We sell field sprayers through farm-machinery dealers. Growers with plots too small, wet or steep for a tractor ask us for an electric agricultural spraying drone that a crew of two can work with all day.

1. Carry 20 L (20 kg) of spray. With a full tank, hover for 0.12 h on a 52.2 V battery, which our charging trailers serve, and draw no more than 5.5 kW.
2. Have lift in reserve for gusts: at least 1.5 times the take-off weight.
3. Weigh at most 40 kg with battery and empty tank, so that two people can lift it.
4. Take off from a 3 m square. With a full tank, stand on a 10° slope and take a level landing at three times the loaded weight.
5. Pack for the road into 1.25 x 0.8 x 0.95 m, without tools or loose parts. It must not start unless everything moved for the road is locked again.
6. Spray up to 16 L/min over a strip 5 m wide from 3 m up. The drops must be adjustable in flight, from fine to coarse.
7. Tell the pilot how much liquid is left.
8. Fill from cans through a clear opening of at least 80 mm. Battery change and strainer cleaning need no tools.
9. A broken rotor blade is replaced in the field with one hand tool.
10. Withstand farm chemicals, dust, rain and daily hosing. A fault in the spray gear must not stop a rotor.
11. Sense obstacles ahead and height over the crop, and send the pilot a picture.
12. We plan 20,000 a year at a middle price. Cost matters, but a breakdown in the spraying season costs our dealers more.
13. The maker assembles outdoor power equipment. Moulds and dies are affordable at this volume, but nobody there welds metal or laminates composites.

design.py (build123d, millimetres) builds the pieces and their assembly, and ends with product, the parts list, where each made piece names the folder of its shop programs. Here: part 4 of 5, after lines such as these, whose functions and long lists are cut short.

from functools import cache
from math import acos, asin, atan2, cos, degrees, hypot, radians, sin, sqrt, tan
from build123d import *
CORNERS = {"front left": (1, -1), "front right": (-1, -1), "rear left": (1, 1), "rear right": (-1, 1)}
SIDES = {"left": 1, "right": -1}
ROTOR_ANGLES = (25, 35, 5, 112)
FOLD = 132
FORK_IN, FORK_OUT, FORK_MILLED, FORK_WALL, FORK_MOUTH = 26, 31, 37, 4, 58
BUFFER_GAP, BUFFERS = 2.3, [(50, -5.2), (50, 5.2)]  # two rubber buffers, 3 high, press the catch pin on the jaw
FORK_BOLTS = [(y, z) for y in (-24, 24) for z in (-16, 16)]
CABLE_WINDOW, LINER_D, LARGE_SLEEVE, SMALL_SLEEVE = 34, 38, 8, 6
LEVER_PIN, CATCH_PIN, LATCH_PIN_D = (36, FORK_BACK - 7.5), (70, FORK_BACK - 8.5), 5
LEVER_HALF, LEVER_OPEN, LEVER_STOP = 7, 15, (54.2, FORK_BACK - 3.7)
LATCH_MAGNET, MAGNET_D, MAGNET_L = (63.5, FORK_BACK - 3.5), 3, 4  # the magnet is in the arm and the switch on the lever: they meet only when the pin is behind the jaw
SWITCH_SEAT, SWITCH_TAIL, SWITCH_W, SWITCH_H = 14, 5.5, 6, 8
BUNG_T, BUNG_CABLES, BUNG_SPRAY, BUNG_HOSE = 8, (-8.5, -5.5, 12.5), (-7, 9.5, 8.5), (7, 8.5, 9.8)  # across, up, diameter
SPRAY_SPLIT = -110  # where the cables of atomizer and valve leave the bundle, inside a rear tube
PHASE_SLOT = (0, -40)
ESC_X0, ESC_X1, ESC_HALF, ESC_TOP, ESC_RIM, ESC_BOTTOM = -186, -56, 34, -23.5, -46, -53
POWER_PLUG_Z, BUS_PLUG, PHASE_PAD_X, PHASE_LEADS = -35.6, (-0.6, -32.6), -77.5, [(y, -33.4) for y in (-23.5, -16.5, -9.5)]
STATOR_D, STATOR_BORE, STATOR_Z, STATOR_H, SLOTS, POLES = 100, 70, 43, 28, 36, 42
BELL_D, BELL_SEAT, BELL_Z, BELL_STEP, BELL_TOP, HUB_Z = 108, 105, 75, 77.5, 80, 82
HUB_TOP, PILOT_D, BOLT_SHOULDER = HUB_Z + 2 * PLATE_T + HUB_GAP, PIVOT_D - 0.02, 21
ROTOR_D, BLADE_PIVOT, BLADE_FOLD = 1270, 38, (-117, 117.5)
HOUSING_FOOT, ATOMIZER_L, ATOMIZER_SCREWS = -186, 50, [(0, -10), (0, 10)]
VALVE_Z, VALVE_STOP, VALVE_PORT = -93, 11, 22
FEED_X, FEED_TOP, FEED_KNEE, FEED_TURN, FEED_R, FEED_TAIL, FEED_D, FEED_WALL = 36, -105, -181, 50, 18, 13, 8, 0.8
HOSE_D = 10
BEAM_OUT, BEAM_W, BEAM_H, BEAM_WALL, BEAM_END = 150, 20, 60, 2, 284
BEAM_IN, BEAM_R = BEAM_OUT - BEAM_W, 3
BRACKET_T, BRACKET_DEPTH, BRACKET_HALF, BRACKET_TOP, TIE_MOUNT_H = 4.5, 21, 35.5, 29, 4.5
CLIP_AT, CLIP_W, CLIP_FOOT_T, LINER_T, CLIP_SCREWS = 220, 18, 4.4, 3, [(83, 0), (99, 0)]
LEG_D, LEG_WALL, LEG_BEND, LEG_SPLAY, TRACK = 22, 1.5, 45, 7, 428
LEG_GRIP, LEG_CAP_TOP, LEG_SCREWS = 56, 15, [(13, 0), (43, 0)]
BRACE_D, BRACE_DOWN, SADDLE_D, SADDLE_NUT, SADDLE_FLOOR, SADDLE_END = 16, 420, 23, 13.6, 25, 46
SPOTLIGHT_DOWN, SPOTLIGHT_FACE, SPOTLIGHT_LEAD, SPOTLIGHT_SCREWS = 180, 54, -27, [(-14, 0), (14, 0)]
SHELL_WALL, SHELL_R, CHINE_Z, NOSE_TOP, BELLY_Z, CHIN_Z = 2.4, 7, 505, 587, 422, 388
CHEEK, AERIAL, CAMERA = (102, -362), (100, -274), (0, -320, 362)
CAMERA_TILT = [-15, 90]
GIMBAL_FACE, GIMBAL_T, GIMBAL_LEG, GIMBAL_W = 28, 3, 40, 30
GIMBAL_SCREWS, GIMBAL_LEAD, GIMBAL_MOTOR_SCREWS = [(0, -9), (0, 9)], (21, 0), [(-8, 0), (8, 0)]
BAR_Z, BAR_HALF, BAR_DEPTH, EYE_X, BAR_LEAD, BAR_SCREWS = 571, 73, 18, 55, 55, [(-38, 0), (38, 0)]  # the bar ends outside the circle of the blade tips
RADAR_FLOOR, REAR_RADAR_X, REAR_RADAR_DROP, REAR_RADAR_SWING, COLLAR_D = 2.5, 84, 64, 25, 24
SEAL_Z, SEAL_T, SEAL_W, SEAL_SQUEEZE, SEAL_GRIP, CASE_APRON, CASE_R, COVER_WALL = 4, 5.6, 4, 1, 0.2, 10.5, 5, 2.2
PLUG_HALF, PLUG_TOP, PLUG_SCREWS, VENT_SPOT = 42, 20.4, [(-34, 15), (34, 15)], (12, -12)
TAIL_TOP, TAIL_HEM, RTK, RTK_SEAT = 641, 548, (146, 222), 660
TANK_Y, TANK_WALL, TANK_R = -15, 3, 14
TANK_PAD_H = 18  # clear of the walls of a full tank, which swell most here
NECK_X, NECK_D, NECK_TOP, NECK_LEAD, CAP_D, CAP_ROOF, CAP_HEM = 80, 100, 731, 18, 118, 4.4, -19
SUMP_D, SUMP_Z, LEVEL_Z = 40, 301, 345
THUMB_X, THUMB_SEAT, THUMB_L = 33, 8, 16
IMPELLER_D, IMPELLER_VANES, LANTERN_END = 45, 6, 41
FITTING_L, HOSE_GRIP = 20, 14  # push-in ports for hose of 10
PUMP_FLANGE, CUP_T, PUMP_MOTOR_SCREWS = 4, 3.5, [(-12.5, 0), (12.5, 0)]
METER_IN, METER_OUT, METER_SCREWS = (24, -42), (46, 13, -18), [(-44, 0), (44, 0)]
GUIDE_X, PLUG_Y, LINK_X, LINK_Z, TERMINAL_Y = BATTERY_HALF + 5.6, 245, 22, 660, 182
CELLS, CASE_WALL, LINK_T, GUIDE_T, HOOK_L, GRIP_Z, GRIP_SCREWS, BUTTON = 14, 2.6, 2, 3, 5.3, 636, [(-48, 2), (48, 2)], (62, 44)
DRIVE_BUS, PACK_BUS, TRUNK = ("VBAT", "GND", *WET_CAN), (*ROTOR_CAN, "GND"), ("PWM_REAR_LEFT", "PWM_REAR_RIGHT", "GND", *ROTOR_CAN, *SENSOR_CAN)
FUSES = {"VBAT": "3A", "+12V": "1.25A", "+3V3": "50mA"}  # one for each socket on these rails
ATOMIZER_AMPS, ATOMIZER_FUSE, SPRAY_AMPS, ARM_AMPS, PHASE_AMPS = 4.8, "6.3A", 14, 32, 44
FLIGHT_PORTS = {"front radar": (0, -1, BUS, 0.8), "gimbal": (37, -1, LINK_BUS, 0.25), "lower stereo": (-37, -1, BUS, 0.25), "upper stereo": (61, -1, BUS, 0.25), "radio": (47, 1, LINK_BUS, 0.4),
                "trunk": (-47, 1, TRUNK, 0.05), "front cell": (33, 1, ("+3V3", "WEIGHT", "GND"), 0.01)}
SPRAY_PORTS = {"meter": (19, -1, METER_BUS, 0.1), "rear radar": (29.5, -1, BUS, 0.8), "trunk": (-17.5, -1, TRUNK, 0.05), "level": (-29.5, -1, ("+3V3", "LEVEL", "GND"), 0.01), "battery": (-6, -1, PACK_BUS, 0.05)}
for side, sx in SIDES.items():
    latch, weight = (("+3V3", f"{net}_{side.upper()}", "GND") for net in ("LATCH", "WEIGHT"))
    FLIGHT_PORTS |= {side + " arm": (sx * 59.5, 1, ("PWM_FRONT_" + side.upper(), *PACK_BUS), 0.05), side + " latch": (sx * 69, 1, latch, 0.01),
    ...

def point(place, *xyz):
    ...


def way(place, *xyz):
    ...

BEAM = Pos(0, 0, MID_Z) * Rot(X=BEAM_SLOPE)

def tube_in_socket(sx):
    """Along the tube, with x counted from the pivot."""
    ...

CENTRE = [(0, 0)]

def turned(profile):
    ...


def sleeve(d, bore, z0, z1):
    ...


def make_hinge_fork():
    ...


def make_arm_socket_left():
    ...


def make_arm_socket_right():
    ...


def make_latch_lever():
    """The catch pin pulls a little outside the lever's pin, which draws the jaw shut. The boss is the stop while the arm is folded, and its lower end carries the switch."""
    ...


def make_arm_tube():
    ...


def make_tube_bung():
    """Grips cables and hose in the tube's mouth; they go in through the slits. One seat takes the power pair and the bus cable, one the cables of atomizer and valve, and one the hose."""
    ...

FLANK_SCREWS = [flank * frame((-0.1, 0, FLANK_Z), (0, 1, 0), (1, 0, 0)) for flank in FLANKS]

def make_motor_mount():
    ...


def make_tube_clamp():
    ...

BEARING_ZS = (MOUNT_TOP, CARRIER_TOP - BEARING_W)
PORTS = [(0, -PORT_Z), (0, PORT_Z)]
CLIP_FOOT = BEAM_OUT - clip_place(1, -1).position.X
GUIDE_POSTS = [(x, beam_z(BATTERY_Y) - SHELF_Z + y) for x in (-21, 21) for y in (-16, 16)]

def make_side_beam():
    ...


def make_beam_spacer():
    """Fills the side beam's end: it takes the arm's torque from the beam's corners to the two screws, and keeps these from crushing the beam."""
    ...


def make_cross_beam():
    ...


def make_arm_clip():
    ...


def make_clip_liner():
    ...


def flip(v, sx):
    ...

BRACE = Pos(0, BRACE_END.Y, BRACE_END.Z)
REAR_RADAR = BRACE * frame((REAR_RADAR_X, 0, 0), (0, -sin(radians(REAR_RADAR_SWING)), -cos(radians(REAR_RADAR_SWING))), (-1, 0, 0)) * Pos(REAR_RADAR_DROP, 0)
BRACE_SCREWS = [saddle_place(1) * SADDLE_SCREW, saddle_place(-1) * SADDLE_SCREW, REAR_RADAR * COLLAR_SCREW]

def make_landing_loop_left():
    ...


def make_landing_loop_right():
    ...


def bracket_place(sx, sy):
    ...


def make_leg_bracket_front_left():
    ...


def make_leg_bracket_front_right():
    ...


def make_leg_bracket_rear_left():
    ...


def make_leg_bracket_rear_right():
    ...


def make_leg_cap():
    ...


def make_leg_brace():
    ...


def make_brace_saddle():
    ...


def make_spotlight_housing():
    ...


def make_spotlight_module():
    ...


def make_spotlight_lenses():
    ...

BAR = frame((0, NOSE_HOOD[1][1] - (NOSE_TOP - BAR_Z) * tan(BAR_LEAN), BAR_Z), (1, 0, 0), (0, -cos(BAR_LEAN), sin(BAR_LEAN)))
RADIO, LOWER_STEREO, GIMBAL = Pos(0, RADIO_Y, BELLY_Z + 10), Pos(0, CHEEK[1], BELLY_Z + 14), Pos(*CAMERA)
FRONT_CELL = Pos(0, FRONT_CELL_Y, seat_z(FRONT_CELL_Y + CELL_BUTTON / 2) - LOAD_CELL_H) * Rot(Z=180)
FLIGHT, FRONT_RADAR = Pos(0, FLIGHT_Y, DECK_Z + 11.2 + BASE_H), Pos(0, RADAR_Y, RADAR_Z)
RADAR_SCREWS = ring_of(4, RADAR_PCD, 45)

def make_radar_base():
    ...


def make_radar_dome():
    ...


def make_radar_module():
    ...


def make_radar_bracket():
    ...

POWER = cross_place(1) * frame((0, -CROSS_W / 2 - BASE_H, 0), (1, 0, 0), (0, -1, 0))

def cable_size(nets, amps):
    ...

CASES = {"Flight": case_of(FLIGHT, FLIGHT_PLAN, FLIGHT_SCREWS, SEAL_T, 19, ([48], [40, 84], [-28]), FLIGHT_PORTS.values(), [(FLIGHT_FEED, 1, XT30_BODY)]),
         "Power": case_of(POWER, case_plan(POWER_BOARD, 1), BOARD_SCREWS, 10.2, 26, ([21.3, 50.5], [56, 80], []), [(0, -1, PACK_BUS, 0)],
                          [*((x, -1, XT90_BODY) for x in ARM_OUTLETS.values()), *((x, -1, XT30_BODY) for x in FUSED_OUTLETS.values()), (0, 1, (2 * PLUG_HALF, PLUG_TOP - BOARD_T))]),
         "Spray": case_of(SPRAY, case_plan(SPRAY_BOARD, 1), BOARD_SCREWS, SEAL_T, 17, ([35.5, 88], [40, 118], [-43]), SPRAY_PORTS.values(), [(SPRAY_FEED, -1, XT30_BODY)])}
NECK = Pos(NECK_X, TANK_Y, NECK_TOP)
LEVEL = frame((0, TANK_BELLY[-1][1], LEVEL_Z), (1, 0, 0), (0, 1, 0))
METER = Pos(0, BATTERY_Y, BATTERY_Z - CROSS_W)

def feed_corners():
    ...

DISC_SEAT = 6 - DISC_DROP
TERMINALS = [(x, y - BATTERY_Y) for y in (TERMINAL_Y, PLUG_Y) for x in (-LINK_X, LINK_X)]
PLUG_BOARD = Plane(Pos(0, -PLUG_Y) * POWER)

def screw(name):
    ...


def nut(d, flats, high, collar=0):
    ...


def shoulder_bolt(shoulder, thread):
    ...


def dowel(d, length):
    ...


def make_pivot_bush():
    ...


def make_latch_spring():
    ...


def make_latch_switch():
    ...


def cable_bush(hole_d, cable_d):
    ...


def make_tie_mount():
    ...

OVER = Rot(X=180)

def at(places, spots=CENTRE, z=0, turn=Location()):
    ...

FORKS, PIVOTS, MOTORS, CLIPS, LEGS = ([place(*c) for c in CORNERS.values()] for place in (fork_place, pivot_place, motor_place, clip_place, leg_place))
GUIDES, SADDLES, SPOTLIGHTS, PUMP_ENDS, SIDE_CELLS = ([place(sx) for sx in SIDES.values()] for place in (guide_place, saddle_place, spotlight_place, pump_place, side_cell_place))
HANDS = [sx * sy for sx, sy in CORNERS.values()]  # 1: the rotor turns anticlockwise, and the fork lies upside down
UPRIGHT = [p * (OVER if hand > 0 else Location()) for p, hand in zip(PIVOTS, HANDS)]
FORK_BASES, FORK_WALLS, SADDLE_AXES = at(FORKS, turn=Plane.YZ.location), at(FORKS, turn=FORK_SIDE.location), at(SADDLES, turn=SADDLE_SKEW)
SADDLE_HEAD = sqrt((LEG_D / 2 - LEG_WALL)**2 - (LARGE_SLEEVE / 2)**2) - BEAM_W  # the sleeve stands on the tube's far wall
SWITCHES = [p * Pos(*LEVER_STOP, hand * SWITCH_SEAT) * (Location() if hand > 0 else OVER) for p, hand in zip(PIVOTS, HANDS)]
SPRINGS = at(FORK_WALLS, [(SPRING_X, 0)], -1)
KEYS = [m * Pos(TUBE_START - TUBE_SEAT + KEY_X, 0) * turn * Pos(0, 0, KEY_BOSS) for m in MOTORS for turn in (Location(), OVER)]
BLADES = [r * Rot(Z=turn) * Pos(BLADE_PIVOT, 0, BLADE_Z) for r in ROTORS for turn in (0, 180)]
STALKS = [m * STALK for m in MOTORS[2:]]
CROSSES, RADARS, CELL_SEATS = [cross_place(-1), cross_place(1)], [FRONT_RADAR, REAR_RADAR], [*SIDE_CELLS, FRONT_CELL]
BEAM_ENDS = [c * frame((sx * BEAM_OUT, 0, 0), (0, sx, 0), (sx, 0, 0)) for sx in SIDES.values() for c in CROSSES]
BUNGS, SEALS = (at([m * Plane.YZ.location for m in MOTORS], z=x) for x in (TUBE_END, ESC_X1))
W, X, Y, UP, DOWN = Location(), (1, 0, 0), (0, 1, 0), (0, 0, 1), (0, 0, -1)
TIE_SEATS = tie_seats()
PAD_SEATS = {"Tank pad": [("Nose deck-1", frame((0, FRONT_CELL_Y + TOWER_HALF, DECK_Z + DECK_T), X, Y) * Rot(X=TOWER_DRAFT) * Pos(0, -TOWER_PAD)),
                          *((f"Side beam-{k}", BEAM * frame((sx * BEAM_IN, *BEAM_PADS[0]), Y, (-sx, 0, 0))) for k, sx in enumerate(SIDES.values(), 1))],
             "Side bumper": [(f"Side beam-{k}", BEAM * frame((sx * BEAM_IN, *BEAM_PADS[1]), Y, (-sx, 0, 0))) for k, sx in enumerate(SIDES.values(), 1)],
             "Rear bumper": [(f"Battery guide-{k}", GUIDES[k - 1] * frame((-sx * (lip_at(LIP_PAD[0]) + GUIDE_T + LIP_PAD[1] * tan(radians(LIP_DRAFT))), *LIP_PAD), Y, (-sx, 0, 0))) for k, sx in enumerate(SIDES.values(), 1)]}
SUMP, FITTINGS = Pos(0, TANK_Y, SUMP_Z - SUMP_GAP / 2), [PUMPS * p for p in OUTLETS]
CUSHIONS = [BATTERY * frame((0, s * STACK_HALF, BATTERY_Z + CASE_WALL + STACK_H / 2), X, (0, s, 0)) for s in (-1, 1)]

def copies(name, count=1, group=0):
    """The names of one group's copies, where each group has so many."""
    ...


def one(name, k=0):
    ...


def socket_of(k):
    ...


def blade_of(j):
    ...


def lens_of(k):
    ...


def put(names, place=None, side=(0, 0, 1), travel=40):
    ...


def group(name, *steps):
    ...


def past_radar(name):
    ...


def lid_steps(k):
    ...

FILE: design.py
def cover_steps(name):
    place, owners = CASES[name]["place"], [owner for owner, c in CASES.items() for _ in c["lugs"]]
    return [group(name + " top", put(name + " cover-1"), put(name + " cover seal-1", place, DOWN)), past_radar("@Flight top") if name == "Flight" else put(f"@{name} top", place, travel=22),
            put([one("Lug screw", k) for k, owner in enumerate(owners) if owner == name], place, travel=70)]


def closing_steps():
    return [*cover_steps("Power"), put(copies("Plug screw", 2), POWER, travel=20), *cover_steps("Spray"),
            *(put(one("Tube bung", k), bung, travel=12) for k, bung in enumerate(BUNGS)), *(s for k in range(4) for s in lid_steps(k)),
            put(copies("Motor guard", 2), W, DOWN, 70), put("@stalk 1", W, DOWN, 70), put("@stalk 2", W, DOWN, 70), *(put(copies("Guard screw", 4, k), W, DOWN, 70) for k in range(4)),
            *(put(one("Flank screw", 2 * k + j), m * p) for k, m in enumerate(MOTORS) for j, p in enumerate(FLANK_SCREWS)),
            group("bonnet", put("Upper shell-1"), put("Upper stereo camera-1", BAR), put(copies("Camera screw", 2), BAR, DOWN, 12), put("Camera bar-1", BAR), put(copies("Camera screw", 2, 1), BAR)),
            put("@bonnet", W, travel=240), put(copies("Shell screw", 4), W),
            group("tail", put("Tail cover-1"), put(copies("Satellite antenna", 2), W), put(copies("Antenna nut", 2), W, DOWN)), put("@tail", W, travel=140), put(copies("Tail screw", 2), W),
            group("cap", put("Filler cap-1"), put("Cap gasket-1", W, DOWN), put("Vent valve-1", W), put("Filler sign-1", W, travel=10)), {**put("@cap", W, travel=24), "lead": NECK_LEAD, "at": NECK.position},
            group("battery top", put("Battery lid-1"), put(copies("Handle seal", 2), W), put("Battery handle-1", W), put(copies("Handle screw", 2), W, DOWN), put("Button membrane-1", W)),
            group("cells", put("Cell pack-1"), *(put(one("Cell cushion", k), p) for k, p in enumerate(CUSHIONS))),
            group("battery", put("Battery case-1"), put("@cells", W, travel=250), put("Socket gasket-1", W), put("Battery socket-1", W), put(copies("Battery link", 2), W), put(copies("Link screw", 4), W), put("@battery top", W, travel=50)),
            put("@battery", W, travel=320)]


# ---- Bodies, joins and joints
def bodies():
    moving = {"frame": []}
    for k, corner in enumerate(CORNERS):
        counts = {"Pivot bush": 2, "Catch pin": 1, "Arm tube": 1, "Tube bung": 1, "Motor mount": 1, "Tube clamp": 1, "Clamp screw": 4, "Motor guard": 1, "Guard screw": 4, "Flank screw": 2, "Controller case": 1, "Case screw": 2, "Thermal pad": 1,
                  "Controller board": 1, "Controller gasket": 1, "Plug seal": 1, "Controller lid": 1, "Lid screw": 8, "Stator carrier": 1, "Motor screw": 4, "Stator": 1, "Motor bearing outer": 2,
                  "Bearing spring": 1, "Latch magnet": 1, "Key screw": 2}
        moving[corner + " arm"] = [socket_of(k), lens_of(k), *counted(counts, k)]
        moving[corner + " lever"] = [one(name, k) for name in ("Latch lever", "Latch switch", "Switch screw")]
        moving[corner + " hub"] = counted({"Motor bell": 1, "Magnet ring": 1, "Motor shaft": 1, "Motor bearing inner": 2, "Bearing spacer": 1, "Shaft washer": 1, "Shaft screw": 1, "Motor cover": 1, "Cover screw": 3,
                                           "Clamp plate": 2, "Hub spacer": 1, "Hub screw": 4, "Blade bolt": 2, "Blade nut": 2, "Blade washer": 4, "Blade spring": 2}, k)
        moving.update({f"{corner} blade {j + 1}": [blade_of(2 * k + j)] for j in (0, 1)})
    for k, side in enumerate(SIDES):
        moving[f"rear {side} arm"] += counted({"Atomizer stalk": 1, "Stalk screw": 2, "Solenoid valve": 1, "Valve screw": 2, "Atomizer housing": 1, "Housing screw": 2, "Feed pipe": 1, "Atomizer motor": 1, "Atomizer screw": 2}, k)
        moving[side + " disc"] = counted({"Atomizer shaft": 1, "Atomizer disc": 1, "Disc screw": 1, "Disc ring": 1, "Ring screw": 3}, k)
        moving[side + " pump rotor"] = counted({"Pump motor shaft": 1, "Outer magnet": 1, "Inner magnet": 1, "Impeller": 1, "Impeller bush": 1}, k)  # two rotors that the magnets couple through the cup
    return {**moving, "camera": ["Pilot camera-1"], "cap": ["Filler cap-1", "Cap gasket-1", "Vent valve-1", "Filler sign-1"]}


def counted(counts, k):
    return [copy for name, count in counts.items() for copy in copies(name, count, k)]


def joins():
    def each(count, *rows):
        return [[one(a, k), one(b, k), how] for k in range(count) for a, b, how in rows]

    # The battery lid and the filler sign are welded by ultrasound. Level grommet and vent valve are barbed into their holes
    listed = each(4, ("Lever pin", "Hinge fork", "press"), ("Clip liner", "Arm clip", "glue"), ("Stator", "Stator carrier", "press"),
                  ("Magnet ring", "Motor bell", "glue"), ("Motor shaft", "Motor bell", "press"), ("Thermal pad", "Controller case", "glue"), ("Controller gasket", "Controller case", "glue"),
                  ("Tube bung", "Arm tube", "press"), ("Plug seal", "Controller case", "glue"))
    listed += [[buffer, one("Hinge fork", k), "glue"] for k in range(4) for buffer in copies("Arm buffer", 2, k)]
    listed += [[one("Tie mount", k), host, "glue"] for k, (host, _) in enumerate(TIE_SEATS.values())]
    listed += [[one(name, k), host, "glue"] for name, seats in PAD_SEATS.items() for k, (host, _) in enumerate(seats)]
    listed += [[f"{name} {half} seal-1", f"{name} {half}-1", "glue"] for name in CASES for half in ("base", "cover")] + [[cushion, "Cell pack-1", "glue"] for cushion in copies("Cell cushion", 2)]
    for k in range(4):
        listed += [[one("Arm tube", k), socket_of(k), "glue"], [one("Catch pin", k), socket_of(k), "press"], [one("Latch magnet", k), socket_of(k), "glue"], [lens_of(k), one("Controller lid", k), "glue"]]
        listed += [[bush, socket_of(k), "press"] for bush in copies("Pivot bush", 2, k)]
        listed += [[clinched, one("Clamp plate", 2 * k), "press"] for clinched in copies("Blade nut", 2, k)]
        listed += [[one("Motor bearing outer", 2 * k), one("Stator carrier", k), "press"], [one("Motor bearing inner", 2 * k + 1), one("Motor shaft", k), "press"]]
    listed += each(2, ("Spotlight module", "Spotlight housing", "glue"), ("Spotlight bush", "Spotlight housing", "press"), ("Impeller", "Inner magnet", "overmould"), ("Outer magnet", "Pump motor shaft", "press"),
                   ("Spotlight lenses", "Spotlight module", "glue"), ("Radar dome", "Radar base", "glue"), ("Feed pipe", "Atomizer housing", "glue"), ("Impeller bush", "Impeller", "press"), ("Keeper bush", "Side beam", "press"))
    listed += each(1, ("Sump clamp", "Tank", "clamp"), ("Sump clamp", "Pump casing", "clamp"), ("Level grommet", "Tank", "press"), ("Level switch", "Level grommet", "press"),
                   ("Neck gasket", "Tank", "rests"), ("Filler strainer", "Neck gasket", "rests"), ("Cap gasket", "Filler cap", "press"), ("Sump gasket", "Pump casing", "press"),
                   ("Vent valve", "Filler cap", "press"), ("Filler sign", "Filler cap", "weld"), ("Gimbal bush", "Gimbal bracket", "press"), ("Battery plug", "Power board", "solder"),
                   ("Battery lid", "Battery case", "weld"), ("Cell pack", "Battery case", "glue"), ("Button membrane", "Battery lid", "glue"), ("Membrane vent", "Flight cover", "glue"))
    return listed + [["Tank-1", cell, "rests"] for cell in copies("Load cell", 3)] + [["Battery lid-1", guide, "snap"] for guide in copies("Battery guide", 2)]


def hinge(name, on, moves, place, **more):
    return {"name": name, "type": "hinge", "on": on, "moves": moves, "at": place.position, "axis": way(place, 0, 0, 1), **more}


def stowed(k):
    """The hub across its arm, and both blades turned in along it."""
    corner, (sx, sy) = list(CORNERS.items())[k]
    return {corner + " rotor": (degrees(atan2(sy, sx)) + 90 - ROTOR_ANGLES[k]) % 360, f"{corner} blade fold 1": 90, f"{corner} blade fold 2": -90}


def joints():
    listed = []
    for k, c in enumerate(CORNERS):
        front = list(CORNERS)[k % 2]
        first = {c + " latch": LEVER_OPEN, **stowed(k), **({front + " latch": LEVER_OPEN, **stowed(k % 2), front + " fold": FOLD} if c != front else {})}
        # The latch holds an arm spread and its clip holds it folded; the wave washer's friction holds a blade until the rotor flings it straight
        listed += [hinge(c + " latch", "frame", c + " lever", PIVOTS[k] * Pos(*LEVER_PIN) * OVER, range=[0, LEVER_OPEN]),
                   hinge(c + " fold", "frame", c + " arm", PIVOTS[k], range=[0, FOLD], after=first, holds_by=[one("Latch lever", k), one("Catch pin", k)]),
                   hinge(c + " rotor", c + " arm", c + " hub", MOTORS[k] * Pos(0, 0, sum(BEARING_ZS) / 2)),
                   *(hinge(f"{c} blade fold {j + 1}", c + " hub", f"{c} blade {j + 1}", BLADES[2 * k + j], range=sorted(HANDS[k] * end for end in BLADE_FOLD),
                           holds_by=[one("Blade spring", 2 * k + j), blade_of(2 * k + j)]) for j in (0, 1))]
    for k, side in enumerate(SIDES):
        listed += [hinge(side + " atomizer", f"rear {side} arm", side + " disc", STALKS[k] * Pos(0, 0, HOUSING_FOOT + 15)), hinge(side + " pump", "frame", side + " pump rotor", PUMP_ENDS[k] * Pos(0, 0, LANTERN_END + 15))]
    return listed + [hinge("camera tilt", "frame", "camera", GIMBAL * Plane.YZ.location * Pos(0, 0, 20), range=CAMERA_TILT),
                     {**hinge("filler", "frame", "cap", NECK, range=[0, 400], pitch=NECK_LEAD, comes_out=True, holds_by=["Cap gasket-1", "Filler strainer-1"]), "type": "screw"}]


def drives():
    """Direct drives. A rotor takes 6.5 N m at 1600 rpm to lift 128 N, and 11.7 N m at 2150 rpm for 230 N; 59 rpm/V gives 0.16 N m an ampere."""
    listed = [{"joint": c + " rotor", "by": [one("Stator", k), one("Magnet ring", k)], "rated": 7, "peak": 14, "speed": 6 * 3080} for k, c in enumerate(CORNERS)]
    for k, side in enumerate(SIDES):
        listed += [{"joint": side + " atomizer", "by": [one("Atomizer motor", k), one("Atomizer shaft", k)], "rated": 0.15, "peak": 0.3, "speed": 6 * 14000},
                   {"joint": side + " pump", "by": [one("Pump motor", k), one("Pump motor shaft", k)], "rated": 0.08, "peak": 0.2, "speed": 6 * 9000}]
    return listed + [{"joint": "camera tilt", "by": ["Gimbal motor-1", "Pilot camera-1"], "rated": 0.03, "peak": 0.06, "speed": 120}]


def flows():
    """The left of the two like channels: tank and pump, meter, valve and feed pipe; hoses join them."""
    knee, tip = feed_corners()[1:]
    mouths = [((0, TANK_Y, SUMP_Z + 10), point(FITTINGS[0], 0, 0, FITTING_L - 2)),
              (point(METER, METER_IN[0], 0, METER_IN[1] + 2), point(METER, METER_OUT[0] - 2, *METER_OUT[1:])),
              (point(STALKS[0], FEED_X, 0, VALVE_Z + VALVE_PORT - 2), point(STALKS[0], tip + (knee - tip).normalized() * 2))]
    return [{"of": "water", "bar": 0.5, "in": start, "out": end, "bore": 5} for start, end in mouths]


def show():
    def running(turns):
        return {**{c + " rotor": 360 * turns * hand for c, hand in zip(CORNERS, HANDS)}, **{f"{side} {unit}": -720 * turns * sense for side, sx in SIDES.items() for unit, sense in (("atomizer", 1), ("pump", sx))}}

    names = list(CORNERS)
    parked = {joint: value + running(5).get(joint, 0) - 360 * (HANDS[k] < 0 and "rotor" in joint) for k in range(4) for joint, value in stowed(k).items()}
    return [{"move": {**running(5), "camera tilt": 75}, "seconds": 4, "steady": True, "light": True},
            {"move": {**{j: v for j, v in parked.items() if "rotor" in j}, "camera tilt": 0}, "seconds": 0.8},
            {"move": {**{j: v for j, v in parked.items() if "blade" in j}, **{c + " latch": LEVER_OPEN for c in names}}, "seconds": 1},
            *({"move": {c + " fold": FOLD for c in pair}, "seconds": 1.2} for pair in (names[:2], names[2:]))]


# ---- List of pieces
NYLON, A380, AL6061 = "PA6-GF30", "aluminium A380", "aluminium 6061-T6"
BLACK, PAINTED, GREY = "#1e1f22 plastic", "#202125 paint", "#9aa6b4 plastic"
MADE = {(AL6061, "#1b1c1f anodised"): ["Side beam", "Beam spacer", "Cross beam", "Battery shelf", "Landing loop left", "Landing loop right", "Leg brace", "Gimbal bracket", "Clamp plate", "Hub spacer"],
        (A380, PAINTED): ["Hinge fork", "Arm socket left", "Arm socket right", *("Leg bracket " + c for c in CORNERS), "Leg cap", "Spotlight housing", "Motor mount", "Tube clamp", "Controller case", "Stator carrier", "Motor bell"],
        (A380, "#3c424c paint"): ["Radar base"],
        (NYLON, BLACK): ["Latch lever", "Arm clip", "Brace saddle", "Radar bracket", "Motor guard", "Motor cover", "Blade cw", "Blade ccw", "Nose deck", "Battery guide",
                         "Battery handle", "Cell seat", "Pump lantern", "Atomizer stalk", "Atomizer housing"],
        ("ASA", GREY): ["Upper shell", "Lower shell", "Tail cover", "Radar dome"],
        ("ASA", "#30343c plastic"): ["Camera bar"],
        ("PC-ABS V0", BLACK): ["Controller lid", "Battery case", *(f"{name} {half}" for name in CASES for half in ("base", "cover"))],
        ("PC-ABS V0", GREY): ["Battery lid"],
        ("HDPE", "#dfe3ee plastic"): ["Tank"],
        ("PP", BLACK): ["Filler cap"],
        ("PP-GF30", BLACK): ["Pump casing", "Pump cup", "Impeller"],
        ("acetal (POM)", BLACK): ["Atomizer disc", "Disc ring"],
        ("rubber EPDM", "black rubber"): ["Clip liner", "Plug seal", "Tube bung", *(f"{name} {half} seal" for name in CASES for half in ("base", "cover"))],
        ("foam", "black rubber"): ["Controller gasket", "Socket gasket", "Cell cushion"],
        ("stainless steel 304", "stainless steel"): ["Motor shaft"],
        ("stainless steel 316", "stainless steel"): ["Feed pipe"],
        ("FR4", "green plastic"): ["Controller board", "Flight board", "Power board", "Spray board"]}
# Machine screws are of stainless A2 with a locking patch, and those of the battery links have a spring washer
SCREWS = {"Key screw": "ISO7380 M5x8", "Lug screw": "TAPPING 2.9x13", "Plug screw": "ISO7380 M4x12", "Seat screw": "TAPPING 3.5x9.5", "Keeper screw": "ISO7380 M6x45",
          "Beam screw": "ISO7380 M6x35", "Fork screw": "ISO4762 M5x35", "Switch screw": "TAPPING 2.9x16", "Clip screw": "TAPPING 4.2x13", "Shelf screw": "ISO7380 M6x16", "Guide screw": "TAPPING 4.2x32",
          "Leg screw": "ISO7380 M5x35", "Saddle screw": "ISO7380 M5x35", "Spotlight screw": "ISO7380 M4x30", "Brace screw": "TAPPING 3.5x9.5", "Radar screw": "ISO4762 M4x12",
          "Clamp screw": "ISO4762 M5x25", "Guard screw": "TAPPING 3.5x13", "Flank screw": "ISO7380 M3x8", "Case screw": "ISO7380 M4x8", "Lid screw": "TAPPING 2.9x13", "Motor screw": "ISO4762 M6x16", "Shaft screw": "ISO7380 M6x12",
          "Cover screw": "ISO7380 M3x6", "Hub screw": "ISO7380 M5x30", "Board screw": "ISO7380 M3x16", "Deck screw": "TAPPING 4.2x16", "Flight screw": "TAPPING 2.9x16", "Cell screw": "TAPPING 2.9x13",
          "Module screw": "TAPPING 2.9x9.5", "Bracket screw": "TAPPING 2.9x9.5", "Gimbal screw": "ISO7380 M3x8", "Belly screw": "TAPPING 4.2x16", "Camera screw": "ISO7380 M3x8", "Shell screw": "TAPPING 3.5x13",
          "Tail screw": "TAPPING 4.2x16", "Pump screw": "ISO4762 M4x18", "Pump motor screw": "ISO7380 M3x8", "Meter screw": "TAPPING 4.2x9.5", "Stalk screw": "TAPPING 3.5x13", "Valve screw": "ISO7380 M3x8",
          "Housing screw": "TAPPING 2.9x9.5", "Atomizer screw": "ISO7380 M3x8", "Disc screw": "ISO7380 M3x10", "Ring screw": "TAPPING 2.2x6.5", "Handle screw": "TAPPING 4.2x19", "Link screw": "ISO7380 M5x8"}
STANDARD = {"Pivot nut": "ISO7040 M8", "Arm buffer": "FOOT 10x3", "Latch magnet": "MAGNET 3x4", "Motor bearing outer": "BEARING 6002", "Motor bearing inner": "BEARING 6002",
            "Saddle nut": "ISO7040 M5", "Aerial nut": "ISO4035 M6", "Antenna nut": "ISO4035 M10x0.75", "Pump nut": "ISO10511 M4", "Pump seal": "ORING 54x2",
            "Pump washer": "ISO7089 M4", "Handle seal": "ORING 5x1"}


def threads(spots, z0, z1, d, pitch, on=Plane.XY, male=False):
    return [{"male": male, "d": d, "pitch": pitch, "from": on.from_local_coords((x, y, z0)), "to": on.from_local_coords((x, y, z1))} for x, y in spots]


def unit(name, grams, finish=BLACK, **more):
    return {"bought": name, "grams": grams, "finish": finish, **more}

def pieces():
    motor, pump, atomizer = "frameless outrunner motor 100 x 28, 59 rpm/V, 52 V 4600 W", "sealed brushless motor 42 x 36 with driver, 52 V 100 W", "sealed brushless motor 36 x 50 with driver, 52 V 250 W, 0.15 N m"
    gimbal, light, steel = "camera with direct-drive tilt motor, HD video on coax, control on CAN, 12 V 3 W", "LED module with ten lenses 12 V 10 W", "stainless steel"
    sock = "skirted gasket for ferrules 50.5 with sock strainer"
    units = {"Arm tube": unit("carbon fibre tube 40 x 2, cut and drilled", 235, "#23252b plastic"),
             "Pivot bolt": unit("low-head shoulder bolt, lengths to order: 10 x 62, M8 x 13, stainless", 50, steel, threads=threads(CENTRE, -2 * FORK_OUT, -2 * FORK_OUT - 13, 8, 1.25, male=True)),
             "Blade bolt": unit("low-head shoulder bolt, lengths to order: 10 x 21, M8 x 8 with locking patch, stainless", 22, steel, threads=threads(CENTRE, -BOLT_SHOULDER, -BOLT_SHOULDER - 8, 8, 1.25, male=True)),
             "Blade nut": unit("self-clinching lock nut M8 with knurled shank, stainless", 4, steel, threads=threads(CENTRE, HUB_TOP - BOLT_SHOULDER - HUB_Z, -5, 8, 1.25)),
             "Bearing spring": unit("wave spring washer for bearing 6002, 60 N at 1 mm, stainless", 0.6, steel),
             "Blade spring": unit("wave spring washer 10.5 x 20 x 0.25, 80 N at 0.5 mm, stainless", 0.45, steel),
             "Pivot bush": unit("flanged plain bush 10 x 12 x 12, PTFE-lined bronze", 4, "bronze", material="phosphor bronze"),
             "Blade washer": unit("polymer thrust washer 10 x 36 x 1", 1.5, "white plastic", material="acetal (POM)"),
             "Shaft washer": unit("washer 6.4 x 20 x 2, stainless", 4.5, steel),
             "Stator": unit(motor, 770, "copper"), "Magnet ring": unit(motor, 255, PAINTED),
             "Thermal pad": unit("thermal gap pad 3.5 mm, adhesive on one side", 20, "grey rubber", material="silicone"),
             "Tie mount": unit("self-adhesive cable tie mount 12 x 12", 0.35, material="PA6"),
             "Large sleeve": unit("spacer sleeve 8 x 5.3 x 20, aluminium", 1.5, "aluminium"), "Small sleeve": unit("spacer sleeve 6 x 4.3 x 20, stainless", 2, steel),
             "Bearing spacer": unit("ground bearing spacer 15 x 19 x 16", 13, steel), "Window liner": unit("plain nylon bush 34 x 38 x 20", 5, material="PA6"),
             **dict.fromkeys(("Catch pin", "Lever pin"), unit("coiled spring pin 5 x 24 to ISO 8750, stainless", 2.5, steel)),
             **{name: unit(f"split rubber cable grommet for a hole of {d}", 0.4, "black rubber", material="rubber EPDM") for name, d in (("Spotlight bush", 6), ("Gimbal bush", 9))},
             "Level grommet": unit("tank grommet 16 x 12", 2, "black rubber", material="rubber FKM"), "Vent valve": unit("duckbill vent valve, bore 6", 1.5, "black rubber", material="rubber FKM"),
             "Neck gasket": unit("closed-cell sponge gasket 100 x 90 x 2", 1, "black rubber", material="foam FKM"), "Sump gasket": unit(sock, 5, "black rubber", material="rubber FKM"),
             "Sump clamp": unit("half shell of a two-bolt clamp for ferrules 50.5, stainless", 45, steel, threads=threads([(-THUMB_X, 0)], -0.5, -THUMB_SEAT, 4, 0.7, Plane.XZ)),
             "Thumb screw": unit("knurled thumb screw M4 x 16 with long collar and locking patch, stainless", 17, steel, threads=threads(CENTRE, 0, -THUMB_L, 4, 0.7, male=True)),
             "Hose fitting": unit("push-in fitting for hose 10, M10 x 1 with sealing ring, stainless", 16, steel, threads=threads(CENTRE, 0, -8, 10, 1, male=True)),
             "Keeper bush": unit("knurled press-in threaded bush M6 x 21 with flange, stainless", 6, steel, threads=threads(CENTRE, 1, -BEAM_W, 6, 1)),
             "Impeller bush": unit("flanged carbon bearing bush 4 x 6.5 x 21", 0.9),
             "Battery link": unit("sleeved copper braid strap 35 mm2 with pressed ends, holes 63 apart", 30, "copper", material="copper"),
             **{name: unit("self-adhesive rubber bumper " + size, grams, "black rubber", material="rubber EPDM") for name, size, grams in (("Tank pad", f"20 x {TANK_PAD_H}", 6), ("Side bumper", "20 x 16", 5), ("Rear bumper", "12 x 9.5", 1))},
             "Latch switch": unit("sealed Hall switch 3.3 V, on at 20 mT, off at 14 mT", 2),
             "Membrane vent": unit("self-adhesive waterproof vent 12", 0.1, "white plastic"), "Button membrane": unit("self-adhesive button overlay 22, polyester", 0.2),
             "Filler sign": unit("printed polypropylene sign 32 x 1: switch battery off before filling", 0.7, "#f0c020 plastic", material="PP"),
             "Spotlight module": unit(light, 25), "Spotlight lenses": unit(light, 2, "#e8e4d8 plastic"),
             "Radar module": unit("phased-array radar module 24 GHz, CAN, 12 V 10 W", 330, "aluminium", threads=threads(RADAR_SCREWS, RADAR_FLOOR, RADAR_FLOOR + 9, 4, 0.7)),
             "Upper stereo camera": unit("stereo camera with its own processor, which sends obstacle ranges, base 110, CAN, 12 V 3 W", 70, "black plastic", threads=threads(BAR_SCREWS, 0, BAR_DEPTH - 2.4, 3, 0.5)),
             "Lower stereo camera": unit("stereo camera with its own processor, which sends obstacle ranges, base 204, CAN, 12 V 3 W", 65, "black plastic"),
             "Radio module": unit("sealed radio link module 2.4 GHz with video input and encoder, CAN, 12 V 5 W", 70, "aluminium"),
             "Radio aerial": unit("stud-mounted whip aerial 2.4 GHz", 12, threads=threads(CENTRE, 0, 8, 6, 1, male=True)),
             "Satellite antenna": unit("RTK satellite antenna with receiver and compass, CAN, 12 V 1 W", 35, GREY, threads=threads(CENTRE, 0, -9, 10, 0.75, male=True)),
             "Gimbal motor": unit(gimbal, 25, threads=threads(GIMBAL_MOTOR_SCREWS, GIMBAL_FACE, GIMBAL_FACE - 7, 3, 0.5, Plane.YZ)), "Pilot camera": unit(gimbal, 35),
             "Load cell": unit("load cell 50 kg with swivel button, overload stop (250 kg) and amplifier, 3.3 V", 20, steel),
             "Level switch": unit("push-in optical level switch, 3.3 V", 10),
             "Filler strainer": unit("filler strainer basket 100", 35, material="PP"), "Outlet strainer": unit(sock, 3, material="PP"),
             "Cap gasket": unit("closed-cell sponge gasket 100 x 92 x 3", 2, "black rubber", material="foam FKM"),
             "Pump spindle": unit("ceramic pump spindle 4 x 35.5 with thrust collar and flat", 1.9, "white plastic"),
             "Inner magnet": unit("stainless-clad magnetic coupling 0.3 N m", 30, steel), "Outer magnet": unit("stainless-clad magnetic coupling 0.3 N m", 90, steel),
             "Pump motor": unit(pump, 210, PAINTED, threads=threads(PUMP_MOTOR_SCREWS, LANTERN_END, LANTERN_END + 7, 3, 0.5)), "Pump motor shaft": unit(pump, 7, steel),
             "Flow meter": unit("two-channel electromagnetic flow meter with push-in ports for hose 10, CAN, 12 V 1 W", 180),
             "Solenoid valve": unit("solenoid valve, normally closed, with sealed push-in ports 10 and 8, 12 V 5 W", 85, threads=[t for s in (-1, 1) for t in threads([(0, VALVE_Z)], s * 22.2, s * 15, 3, 0.5, Plane.XZ)]),
             "Atomizer motor": unit(atomizer, 150, PAINTED, threads=threads(ATOMIZER_SCREWS, HOUSING_FOOT + 2.5, HOUSING_FOOT + 9.5, 3, 0.5)),
             "Atomizer shaft": unit(atomizer, 12, steel, threads=threads(CENTRE, DISC_SEAT, DISC_SEAT + 9, 3, 0.5)),
             "Cell pack": unit("lithium pouch cell pack 14S 52.2 V 15.5 Ah with protection board, gauge on CAN, thermistor, fuse and switch", 5700, "aluminium", threads=threads(TERMINALS[:2], LINK_Z, LINK_Z - 10, 5, 0.8)),
             "Battery socket": unit("battery connector socket, floating, 12 blades and 3 data pins, 60 V 200 A", 75, threads=threads([(x, 0) for x, _ in TERMINALS[:2]], LINK_Z, LINK_Z - 7, 5, 0.8)),
             "Battery plug": unit("battery connector plug, 12 blades and 3 data pins, 60 V 200 A", 90, threads=threads(PLUG_SCREWS, PLUG_TOP, PLUG_TOP - 8, 4, 0.7, PLUG_BOARD))}
    made = {name: {"folder": name.lower().replace(" ", "_"), "material": material, "finish": finish} for (material, finish), names in MADE.items() for name in names}
    made["Latch spring"] = {"folder": "latch_spring", "material": "stainless steel 304", "finish": steel}
    made.update({f"{colour} lens": {"folder": "lamp_lens", "material": "PC", "finish": finish} for colour, finish in (("Red", "#e0281e plastic"), ("Green", "#20c070 plastic"))})
    return {**made, **units, **{name: {"bought": kind} for name, kind in STANDARD.items()}, **{name: {"bought": kind, "finish": steel} for name, kind in SCREWS.items()}}


# ---- Wiring
# Rails: VBAT 52.2 V from the pack, which switches and fuses it, 105 A in loaded hover and 130 A when nearly empty: power board -> four controllers (32 A each), spray board (fuse 20 A), flight board (fuse 5 A).
# Each board clamps VBAT with a suppressor and has 75 V converters: +12V 4 A on the spray board, two such converters joined by diodes on the flight board, and +3V3 behind them. Every socket on a rail has its own fuse.
# There is no stop button: the remote control stops the drives, and the pack's button cuts VBAT.
# Rotor motors: their controllers, by soldered phase leads. Each controller has its own PWM line from the flight board, and the rotor bus as a second path, both in its arm harness.
# Four separate CAN buses at 500 kbit/s, on drivers that stand 60 V: rotor (controllers and the pack's gauge), link (radio, gimbal), sensor (radars, stereo cameras, antennas, spray board),
# and wet (meter, and pumps and atomizers with their drivers inside), which ends in the spray board's processor.
# Spray board: valves (low-side switches), level switch, side load cells, rear latch switches (inputs).
# Flight board: spotlights (low-side switches), front load cell, front latch switches, VBAT divider (inputs). Each has the cable of its name.
FREE_LENGTHS = {"Arm front": [100, 120, 810, 110, 195, 111, 111, 275], "Arm rear": [100, 120, 778, 110, 145, 150, 160, 81, 83, 93, 100], "Phases front": [95, 55, 55, 58], "Phases rear": [95, 55, 55, 58],
                "Trunk": [55, 70, 120, 110, 290, 93, 98, 70], "Spray feed": [80], "Spray battery": [90], "Pack data": [85], "Spray antenna": [110, 135], "Spray cell": [110, 150, 145], "Spray latch": [140],
                "Spray pump": [290, 200], "Spray meter": [285], "Spray level": [300, 120], "Spray rear radar": [235, 131, 131, 170], "Stalk atomizer": [165], "Stalk valve": [100],
                "Pump hose": [160], "Arm hose": [135, 1025, 205], "Aerial": [90], "Flight latch": [245], "Flight spotlight": [250, 100], "Flight front radar": [100], "Flight front cell": [110],
                "Flight gimbal": [33, 150, 85], "Flight lower stereo": [120], "Flight radio": [110], "Flight upper stereo": [155]}  # stretch by stretch, alike on both sides
COLOURS = {"VBAT": "red", "+12V": "red", "+3V3": "orange", "CANH": "yellow", "CANL": "green", "GND": "black"}
SOCKETS = {"Flight board-1": FLIGHT_PORTS, "Spray board-1": SPRAY_PORTS}
NOSE, TAIL = SOCKETS
STALK_PLUGS = {"atomizer": ("Superseal 4", (20, -18, -25), (2, -3, 6)), "valve": ("Superseal 2", (18, 18, -25), (2, 3, 6))}  # housing, place and lean, under the guard
WIRED, PACK_DATA = "Flight screw-5", {"board": "Power board-1", "ref": "J8"}
HOSE = {"kind": "white PU hose 10x7", "d": HOSE_D, "from": "a", "to": "b"}  # every port is a push-in fitting for it


def lead(copy, place, spot, out, by="lead"):
    return {"on": copy, "by": by, "at": point(place, *spot), "out": way(place, *out)}


def socket_nets(ports, name):
    """Behind its fuse a rail takes the socket's number."""
    rail, *others = ports[name][2]
    return [f"{rail}_J{list(ports).index(name) + 2}" if rail in FUSES else rail, *others]


def port(board, name):
    return {"board": board, "ref": f"J{list(SOCKETS[board]).index(name) + 2}", "keyed": "labelled sleeve and length"}


def tie(copy, place, spot, along):
    return {"tie": copy, "at": point(place, *spot), "along": way(place, *along)}


def mounted(seat, across):
    return tie(one("Tie mount", list(TIE_SEATS).index(seat)), TIE_SEATS[seat][1], (0, 0, TIE_MOUNT_H + across / 2), X)


def in_bung(k, seat):
    return {"by": one("Tube bung", k), "at": point(BUNGS[k], *seat[:2], -BUNG_T / 2), "along": way(BUNGS[k], *UP), "after": one("Tube bung", k)}


def stalk_plug(k, unit, up):
    housing, spot, (x, y, z) = STALK_PLUGS[unit]
    return {"by": housing, "at": point(MOTORS[k], *spot), "out": way(MOTORS[k], x, y, z) * up, "row": way(MOTORS[k], -y, x, 0), "body": list(CORNERS)[k] + " arm", "fitted_in_place": True}


def cable(board, name, start, end):
    nets, amps = socket_nets(SOCKETS[board], name), SOCKETS[board][name][-1]
    cores = [[net + ">PWM" * ("PWM" in net and "arm" in name), str(pin), str(pin), COLOURS.get(net.split("_")[0], "white") + " 0.5 mm2" * (amps > 4 and "CAN" not in net), 0.05 if "CAN" in net else amps]
             for pin, net in enumerate(nets, 1)]
    section = 0.32 if name.split()[-1] in STALK_PLUGS else 0.25 if amps > 1 else 0.14
    return {"kind": f"{len(nets)}x{section} {'twisted ' * any('CAN' in net for net in nets)}cable", "d": cable_size(nets, amps), "from": start, "to": end, "cores": cores}


def through_seal(end):
    """From a socket's plug outward, between the seals of its case."""
    if end.get("board") in SOCKETS and end["ref"] != "J1":
        case, k = CASES[end["board"].split()[0]], int(end["ref"][1:]) - 2
    elif end == PACK_DATA:
        case, k = CASES["Power"], 0
    else:
        return []
    x, y, _ = case["cables"][k]
    return [point(case["place"], x, y + out * y / abs(y), SEAL_Z) for out in (-SEAL_W / 2, SEAL_W)]


def via(place, *spots):
    """Points in a frame, or on the side whose sign is given."""
    return [point(place, *p) if isinstance(place, Location) else flip(Vector(p), place) for p in spots]


def harness(name, after, ends, runs, holds=None, braid_at=None, **conductors):
    lengths = iter(FREE_LENGTHS[" ".join(word for word in name.split() if word not in SIDES)])
    runs = [[run[0], *through_seal(ends.get(run[0], {})), *run[1:-1], *through_seal(ends.get(run[-1], {}))[::-1], run[-1]] for run in runs]
    measured = [[item for stop in run[:-1] for item in ([stop, next(lengths)] if isinstance(stop, str) else [stop])] + run[-1:] for run in runs]
    return {"name": name, "after": after, "ends": ends, "holds": holds or {}, "runs": [{"via": run, "cover": "braid"} if braid_at in map(str, run) else run for run in measured], **conductors}


def single(name, after, start, route, end, **conductors):
    """One run from end to end, through points and holds."""
    holds = {f"hold {k}": stop for k, stop in enumerate((stop for stop in route if isinstance(stop, dict)), 1)}
    names = iter(holds)
    return harness(name, after, {"a": start, "b": end}, [["a", *(next(names) if isinstance(stop, dict) else stop for stop in route), "b"]], holds, **conductors)


def drop(board, name, after, route, end):
    return single(f"{board.split()[0]} {name}", after, port(board, name), route, end, cables=[cable(board, name, "a", "b")])


def pair(start, end, size, amps, net="VBAT"):
    return [[net, start + ".2", end + ".2", size + " red silicone", amps], ["GND", start + ".1", end + ".1", size + " black silicone", amps]]


def arm_harness(k):
    """Sealed into the tube at the motor; the slack for folding lies inside the body."""
    (corner, (sx, sy)), side, m, controller = list(CORNERS.items())[k], list(SIDES)[k % 2], MOTORS[k], one("Controller board", k)
    board = TAIL if sy > 0 else NOSE
    ends = {"feed": {"board": "Power board-1", "ref": f"J{k + 2}", "keyed": "labelled sleeve and length"}, "port": port(board, side + " arm"),
            "power": {"board": controller, "ref": "J1"}, "bus": {"board": controller, "ref": "J2"}}
    holds = {"seal": in_bung(k, BUNG_CABLES)}
    through = [*via(m, (-300, -7, -7), (-650, 0, -7)), *via(FORKS[k], (20, -11, 5 * HANDS[k]), (-12, 0, 0))]
    runs = [["power", *via(m, (-20, 17, -35), (-2, 12, -20), (-13, -4, -8)), "seal"], ["bus", *via(m, (ESC_X1, *BUS_PLUG), (-40, -3, -34), (-12, -12, -34), (-1, -17, -20), (-12, -12, -7)), "seal"]]
    cables = [cable(board, side + " arm", "port", "bus")]
    if sy < 0:
        ties = {f"tie {n}": mounted(f"{side} pair {n}", 13.4) for n in (1, 2, 3)}
        holds |= {**ties, "root": {"at": flip(Vector(84, -196, 478), sx), "along": flip(Vector(-2, 1, -2), sx)}}
        runs += [["seal", *through, *via(sx, (108, -205, 492)), "root"], ["root", *via(sx, (68, -186, 472), (58, -186, 492), (59, -202, 520)), "port"],
                 ["root", *via(sx, (70, -182, 455), (84, -172, 432), (118, -168, 436), (138, -142, 466)), *ties, *via(sx, (132, 158, 512), (114, 195, 470), (75, 232, 455), (40, 248, 495)), "feed"]]
    else:
        for unit in STALK_PLUGS:
            ends |= {unit + " port": port(board, f"{side} {unit}"), unit: {**stalk_plug(k, unit, 1), "mates": f"Stalk {side} {unit}.a"}}
            cables.append(cable(board, f"{side} {unit}", unit + " port", unit))
        holds |= {"root": {"at": flip(Vector(98, 230, 515), sx), "along": (0, 1, -4)}, "split": {"at": point(m, SPRAY_SPLIT, *BUNG_CABLES[:2]), "along": way(m, *X)}, "spray seal": in_bung(k, BUNG_SPRAY)}
        runs += [["split", *through, *via(sx, (110, 213, 578), (102, 222, 548)), "root"], ["root", *via(sx, (92, 238, 488), (74, 246, 486), (64, 249, 510)), "feed"],
                 *(["root", *via(sx, (96, 244, 490), (x + 6, 275, 490), (x, 292, 525)), end] for end, x in (("port", 81), ("valve port", 71), ("atomizer port", 58))),
                 ["split", "seal"], ["split", "spray seal"],
                 ["spray seal", *via(m, (-13, -10, 13), (-5, -19, 20), (5, -29, 23), (17, -34, 19), (26, -33, 8)), "atomizer"], ["spray seal", *via(m, (-14, -4, 14), (-2, 10, 20), (12, 27, 17), (24, 32, 5)), "valve"]]
    return harness(f"Arm {corner}", WIRED, ends, runs, holds, "tie 1", wires=pair("feed", "power", "AWG8", ARM_AMPS), cables=cables)


def stalk_leads(k):
    side, stalk = list(SIDES)[k], STALKS[k]
    units = {"atomizer": ("Atomizer motor", (-11, 0, HOUSING_FOOT + 2.5 + ATOMIZER_L), [(0, -2, 0), (-5, 0, -30), (-12, 0, -65), (-13, 0, -115)]), "valve": ("Solenoid valve", (6, 0, VALVE_Z + 22), [(0, 3, 0)])}
    return [single(f"Stalk {side} {unit}", f"@atomizer {k + 1}", {**stalk_plug(k + 2, unit, -1), "mates": f"Arm rear {side}.{unit}"}, via(stalk, *route), lead(one(piece, k), stalk, spot, UP),
                   cables=[cable(TAIL, f"{side} {unit}", "a", "b")]) for unit, (piece, spot, route) in units.items()]


def phase_leads(k):
    """The winding's own leads, threaded through the seal and soldered to the board."""
    m = MOTORS[k]
    ends = {"winding": {**lead(one("Stator", k), m, (*PHASE_SLOT, STATOR_Z - 2.5), DOWN), "row": way(m, *X), "pitch": 5.5},
            **{phase: {"board": one("Controller board", k), "ref": f"J{n}", "out": way(m, *X)} for n, phase in enumerate("ABC", 3)}}
    runs = [["winding", *via(m, (0, -38, 5), (-5, -28, -22)), "fork"], *(["fork", *via(m, (ESC_X1 + 8, *spot), (ESC_X1 - 4, *spot)), phase] for phase, spot in zip("ABC", PHASE_LEADS))]
    return harness(f"Phases {list(CORNERS)[k]}", WIRED, ends, runs, {"fork": {"at": point(m, -24, -21, -34), "along": way(m, -5, 1, -1)}},
                   wires=[[phase, f"winding.{pin}", phase + ".1", "AWG10 black silicone", PHASE_AMPS] for pin, phase in enumerate("ABC", 1)])


def side_harnesses(k):
    side, sx = list(SIDES.items())[k]
    switch, m = (-SWITCH_TAIL, 0, SWITCH_H / 2), MOTORS[k + 2]
    return [drop(TAIL, side + " antenna", WIRED, [*via(sx, (106, 288, 537), (109, 273, 531), (112, 258, 545)), mounted(side + " antenna", 3.9), *via(sx, (114, 250, 615), (123, 238, 630), (137, 227, 633))],
                 lead(one("Satellite antenna", k), W, (sx * RTK[0], RTK[1], RTK_SEAT - 9), DOWN)),
            drop(TAIL, side + " cell", "Cell screw-6", [*via(sx, (95, 288, 537), (96, 273, 531), (97, 258, 545)), mounted(side + " cell", 3.5), *via(sx, (100, 242, 616), (114, 205, 625), (135, 174, 619)), mounted(side + " cell lead", 3.5)],
                 lead(one("Load cell", k), SIDE_CELLS[k], (0, 8, 2), (0, 1, 0.2))),
            drop(TAIL, side + " latch", WIRED, via(sx, (119, 286, 535), (130, 268, 530), (150, 257, 545), (170, 260, 558)), lead(one("Latch switch", k + 2), SWITCHES[k + 2], switch, (-1, 0, 0))),
            drop(TAIL, side + " pump", "Meter screw-2", [*via(sx, (41, 292, 530), (44, 284, 470), (60, 230, 405), (72, 180, 376)), mounted(side + " pump", 4.8), *via(sx, (80, 100, 368), (100, 55, 298), (108, 28, 268))],
                 lead(one("Pump motor", k), PUMP_ENDS[k], (21, 0, LANTERN_END + 21), X)),
            drop(NOSE, side + " latch", WIRED, via(sx, (69, -204, 516), (72, -208, 494), (92, -244, 468), (122, -255, 450), (145, -256, 447), (161, -257, 462), (172, -265, 480)),
                 lead(one("Latch switch", k), SWITCHES[k], switch, (-1, 0, 0))),
            drop(NOSE, side + " spotlight", "Belly screw-4", [*via(sx, (78, -205, 516), (81, -212, 496), (96, -240, 474), (120, -249, 452), (142, -248, 435)), tie(one("Landing loop " + side), SPOTLIGHTS[k], (-90, 0, 13), X),
                                                             *via(SPOTLIGHTS[k], (-60, 0, 14), (-44, 9, 12), (-31, 4, 15), (SPOTLIGHT_LEAD, 0, 26))], lead(one("Spotlight module", k), SPOTLIGHTS[k], (SPOTLIGHT_LEAD, 0, SPOTLIGHT_FACE - 4), DOWN)),
            single(f"Aerial {side}", "Aerial nut-2", lead("Radio module-1", RADIO, (sx * 40, -15, 8), (sx, 0, 0), "SMA"), via(sx, (80, -244, 446), (96, -262, 456)),
                   lead(one("Radio aerial", k), W, (sx * AERIAL[0], AERIAL[1], BELLY_Z + 8), UP), cables=[{"kind": "coax", "d": 1.4, "from": "a", "to": "b"}]),
            single(f"Pump hose {side}", "Meter screw-2", lead(one("Hose fitting", k), FITTINGS[k], (0, 0, FITTING_L - HOSE_GRIP), UP, "fitting"), via(sx, (33, 85, 288), (27, 124, 302)),
                   lead("Flow meter-1", METER, (sx * METER_IN[0], 0, METER_IN[1] + HOSE_GRIP), DOWN, "fitting"), cables=[HOSE]),
            single(f"Arm hose {side}", "Meter screw-2", lead("Flow meter-1", METER, (sx * (METER_OUT[0] - HOSE_GRIP), *METER_OUT[1:]), (sx, 0, 0), "fitting"),
                   [*via(sx, (85, 158, 362), (105, 155, 388)), mounted(side + " hose", HOSE_D), *via(sx, (114, 88, 446), (136, 62, 476), (156, 72, 520), (157, 110, 565), (160, 168, 588)), *via(FORKS[k + 2], (22, -8, -6 * HANDS[k + 2])),
                    *via(m, (-650, 0, 8), (-300, 7, 8)), in_bung(k + 2, BUNG_HOSE), *via(m, (22, 5, -2), (42, 0, -48))],
                   {**lead(one("Solenoid valve", k), STALKS[k], (FEED_X, 0, VALVE_Z + VALVE_STOP), UP, "fitting"), "after": f"@stalk {k + 1}"}, cables=[HOSE])]


def trunk():
    ends = {"feed": {"board": "Power board-1", "ref": "J7", "keyed": "labelled sleeve and length"}, "power": {"board": NOSE, "ref": "J1"}, "tail": port(TAIL, "trunk"), "nose": port(NOSE, "trunk")}
    ties = {f"tie {n}": mounted(f"trunk {n}", 6.6) for n in (1, 2, 3)}
    holds = {**ties, "rear": {"at": (-14, 266, 500), "along": DOWN}, "front": {"at": (-114, -175, 532), "along": (1, -3, 0)}}
    runs = [["feed", "rear"], ["tail", "rear"], ["front", (-95, -200, 544), (-50, -208, 544), (-32, -211, 532), "power"], ["front", (-92, -194, 537), (-62, -194, 534), (-48, -206, 527), "nose"],
            ["rear", (-26, 245, 470), (-75, 215, 476), (-110, 190, 500), (-119, 130, 534), *ties, "front"]]
    return harness("Trunk", WIRED, ends, runs, holds, wires=pair("feed", "power", "AWG20", 1, "VFLIGHT>VBAT"), cables=[cable(TAIL, "trunk", "tail", "nose")])


def gimbal_leads():
    ends = {"port": port(NOSE, "gimbal"), "camera": lead("Gimbal motor-1", GIMBAL, (*GIMBAL_LEAD, 13), UP), "video": lead("Radio module-1", RADIO, (10, -21, 6), (0, -1, 0), "SMA")}
    runs = [["camera", "fork"], ["port", (37, -331, 512), (33, -328, 470), "fork"], ["fork", (19, -314, 428), (12, -292, 438), "video"]]
    return harness("Flight gimbal", "Belly screw-4", ends, runs, {"fork": {"at": point(GIMBAL, *GIMBAL_LEAD, 46), "along": UP}},
                   cables=[cable(NOSE, "gimbal", "port", "camera"), {"kind": "coax", "d": 1.4, "from": "camera", "to": "video"}])


def harnesses():
    leg = [tie("Landing loop left-1", LEGS[2], (down, 0, -13), X) for down in (110, 240, 370)]
    return [*(build(k) for k in range(4) for build in (arm_harness, phase_leads)), trunk(), *side_harnesses(0), *side_harnesses(1), *stalk_leads(0), *stalk_leads(1),
            single("Spray feed", WIRED, {"board": "Power board-1", "ref": "J6", "keyed": "labelled sleeve and length"}, [(11, 257, 530), (7, 286, 530)], {"board": TAIL, "ref": "J1"},
                   wires=pair("a", "b", "AWG16", SPRAY_AMPS, "VSPRAY>VBAT")),
            drop(TAIL, "battery", WIRED, [(-5, 284, 531), (-2, 260, 529)], PACK_DATA), gimbal_leads(),
            single("Pack data", "Link screw-4", lead("Cell pack-1", W, (0, TERMINAL_Y - 4, GRIP_Z - 11), UP), [(0, 184, 654), (0, 208, 662)], lead("Battery socket-1", W, (0, PLUG_Y - 11, 656), (0, -1, 0), "JST GH 3"),
                   wires=[[net, f"a.{pin}", f"b.{pin}", "AWG26 " + COLOURS[net.split("_")[0]], 0.05] for pin, net in enumerate(PACK_BUS, 1)]),
            drop(TAIL, "meter", "Meter screw-2", [(19, 294, 520), (15, 275, 440), (6, 210, 368)], lead("Flow meter-1", METER, (0, 22, -16), Y)),
            drop(TAIL, "level", "Meter screw-2", [(-30, 294, 520), (-32, 276, 440), (-54, 205, 384), mounted("level", 3.5), (-54, 102, 368), (-28, 102, 352), (-8, 98, 345)],
                 lead("Level switch-1", LEVEL, (0, 0, 12), UP)),
            drop(TAIL, "rear radar", WIRED, [(31, 294, 528), (50, 305, 480), (122, 274, 476), *leg, *via(REAR_RADAR, (-62, 16, -66), (-36, 8, -46), (-12, 2, -38), (0, 0, -18))], lead("Radar module-2", REAR_RADAR, (0, 0, RADAR_FLOOR), DOWN)),
            drop(NOSE, "front radar", WIRED, [(0, -332, 530), (0, -347, 560)], lead("Radar module-1", FRONT_RADAR, (0, 0, RADAR_FLOOR), DOWN)),
            drop(NOSE, "front cell", "Cell screw-6", [(38, -200, 534), (48, -193, 558), (42, -192, 577)], lead("Load cell-3", FRONT_CELL, (-20, 0, 2), (-1, 0, 0))),
            drop(NOSE, "lower stereo", "Belly screw-4", [(-37, -330, 514), (-36, -335, 490), (-32, -356, 470)], lead("Lower stereo camera-1", LOWER_STEREO, (-30, 0, 11), UP)),
            drop(NOSE, "radio", "Belly screw-4", [(47, -202, 514), (42, -206, 485)], lead("Radio module-1", RADIO, (30, 10, 13), UP)),
            drop(NOSE, "upper stereo", WIRED, [(61, -335, 532), (58, -362, 556), (55, -390, 569)], lead("Upper stereo camera-1", BAR, (BAR_LEAD, 0, 0), DOWN))]


def placed(part, places):
    return [place * part for place in places]


def screws(name, places):
    return placed(screw(SCREWS[name]), places)


if __name__ == "__main__":
    assembly = Compound(children=[
        *placed(make_side_beam(), at([BEAM], [(BEAM_IN, 0), (-BEAM_OUT, 0)])),  # Side beam
        *placed(make_cross_beam(), CROSSES),  # Cross beam
        *placed(make_beam_spacer(), [c * Pos(sx * (BEAM_IN + BEAM_W / 2), 0) for sx in SIDES.values() for c in CROSSES]),  # Beam spacer
        *screws("Beam screw", at(BEAM_ENDS, PORTS)),  # Beam screw
        *placed(make_tie_mount(), [seat for _, seat in TIE_SEATS.values()]),  # Tie mount
        *placed(make_hinge_fork(), FORKS),  # Hinge fork
        bracket_place(1, -1) * make_leg_bracket_front_left(),  # Leg bracket front left-1
        bracket_place(-1, -1) * make_leg_bracket_front_right(),  # Leg bracket front right-1
        bracket_place(1, 1) * make_leg_bracket_rear_left(),  # Leg bracket rear left-1
        bracket_place(-1, 1) * make_leg_bracket_rear_right(),  # Leg bracket rear right-1
        *placed(sleeve(LINER_D - 0.1, CABLE_WINDOW, 0, BEAM_W), at(FORK_BASES, z=-BEAM_W)),  # Window liner
        *placed(sleeve(LARGE_SLEEVE, 5.3, 0, BEAM_W), at(FORK_BASES, FORK_BOLTS, -BEAM_W) + at(SADDLE_AXES, z=SADDLE_HEAD)),  # Large sleeve
        *placed(sleeve(SMALL_SLEEVE, 4.3, 0, BEAM_W), at(GUIDES, GUIDE_POSTS, BEAM_IN - GUIDE_X) + at(SPOTLIGHTS, SPOTLIGHT_SCREWS, -LEG_D / 2)),  # Small sleeve
        *placed(turned([(0, 0), (5, 0), (4.2, -3), (0, -3)]), at(FORK_WALLS, BUFFERS, -FORK_WALL)),  # Arm buffer
        *screws("Fork screw", at(FORK_BASES, FORK_BOLTS, -BEAM_W - BRACKET_T, OVER)),  # Fork screw
        *placed(make_arm_clip(), CLIPS),  # Arm clip
        *placed(make_clip_liner(), CLIPS),  # Clip liner
        *screws("Clip screw", at([c * Plane.YZ.location for c in CLIPS], CLIP_SCREWS, CLIP_FOOT + CLIP_FOOT_T)),  # Clip screw
        W * make_landing_loop_left(),  # Landing loop left-1
        W * make_landing_loop_right(),  # Landing loop right-1
        *placed(make_leg_cap(), LEGS),  # Leg cap
        *screws("Leg screw", at(LEGS, LEG_SCREWS, LEG_CAP_TOP)),  # Leg screw
        BRACE * make_leg_brace(),  # Leg brace-1
        *placed(make_brace_saddle(), SADDLES),  # Brace saddle
        *screws("Saddle screw", at(SADDLE_AXES, z=SADDLE_HEAD, turn=OVER)),  # Saddle screw
        *placed(nut(5, 8, 4.7, 1.5), at(SADDLE_AXES, z=SADDLE_NUT)),  # Saddle nut
        *screws("Brace screw", BRACE_SCREWS),  # Brace screw
        *placed(make_spotlight_housing(), SPOTLIGHTS),  # Spotlight housing
        *placed(make_spotlight_module(), SPOTLIGHTS),  # Spotlight module
        *placed(make_spotlight_lenses(), SPOTLIGHTS),  # Spotlight lenses

        *placed(cable_bush(6.2, 3.6), at(SPOTLIGHTS, [(SPOTLIGHT_LEAD, 0)], 30.5, OVER)),  # Spotlight bush
        *screws("Spotlight screw", at(SPOTLIGHTS, SPOTLIGHT_SCREWS, -LEG_D / 2, OVER)),  # Spotlight screw
        REAR_RADAR * make_radar_bracket(),  # Radar bracket-1
        *placed(make_radar_base(), RADARS),  # Radar base
        *placed(make_radar_module(), RADARS),  # Radar module
        *placed(make_radar_dome(), RADARS),  # Radar dome
        *screws("Radar screw", at(RADARS, RADAR_SCREWS, -3, OVER)),  # Radar screw
        *placed(make_arm_socket_left(), [p * tube_in_socket(1) for p in PIVOTS[::2]]),  # Arm socket left
        *placed(make_arm_socket_right(), [p * tube_in_socket(-1) for p in PIVOTS[1::2]]),  # Arm socket right
        *placed(make_pivot_bush(), [p * turn for p in PIVOTS for turn in (W, OVER)]),  # Pivot bush
        *placed(shoulder_bolt(2 * FORK_OUT, 13), at(UPRIGHT, z=FORK_OUT)),  # Pivot bolt
        *placed(nut(8, 13, 6.8, 2.4), at(UPRIGHT, z=-FORK_OUT, turn=OVER)),  # Pivot nut
        *placed(dowel(LATCH_PIN_D + 0.08, 24), at(PIVOTS, [CATCH_PIN], -12)),  # Catch pin
        *placed(dowel(LATCH_PIN_D + 0.08, 24), at(PIVOTS, [LEVER_PIN], -12)),  # Lever pin
        *placed(make_latch_lever(), PIVOTS),  # Latch lever
        *placed(sleeve(MAGNET_D, 0, 0, MAGNET_L), [p * Pos(*LATCH_MAGNET, hand * 10.5 - MAGNET_L / 2) for p, hand in zip(PIVOTS, HANDS)]),  # Latch magnet
        *placed(make_latch_spring(), SPRINGS),  # Latch spring
        *placed(make_latch_switch(), SWITCHES),  # Latch switch
        *screws("Switch screw", at(SWITCHES, z=SWITCH_H)),  # Switch screw
        *placed(make_arm_tube(), MOTORS),  # Arm tube
        *screws("Key screw", KEYS),  # Key screw
        *placed(make_tube_bung(), BUNGS),  # Tube bung
        *placed(make_motor_mount(), MOTORS),  # Motor mount
        *placed(make_tube_clamp(), MOTORS),  # Tube clamp
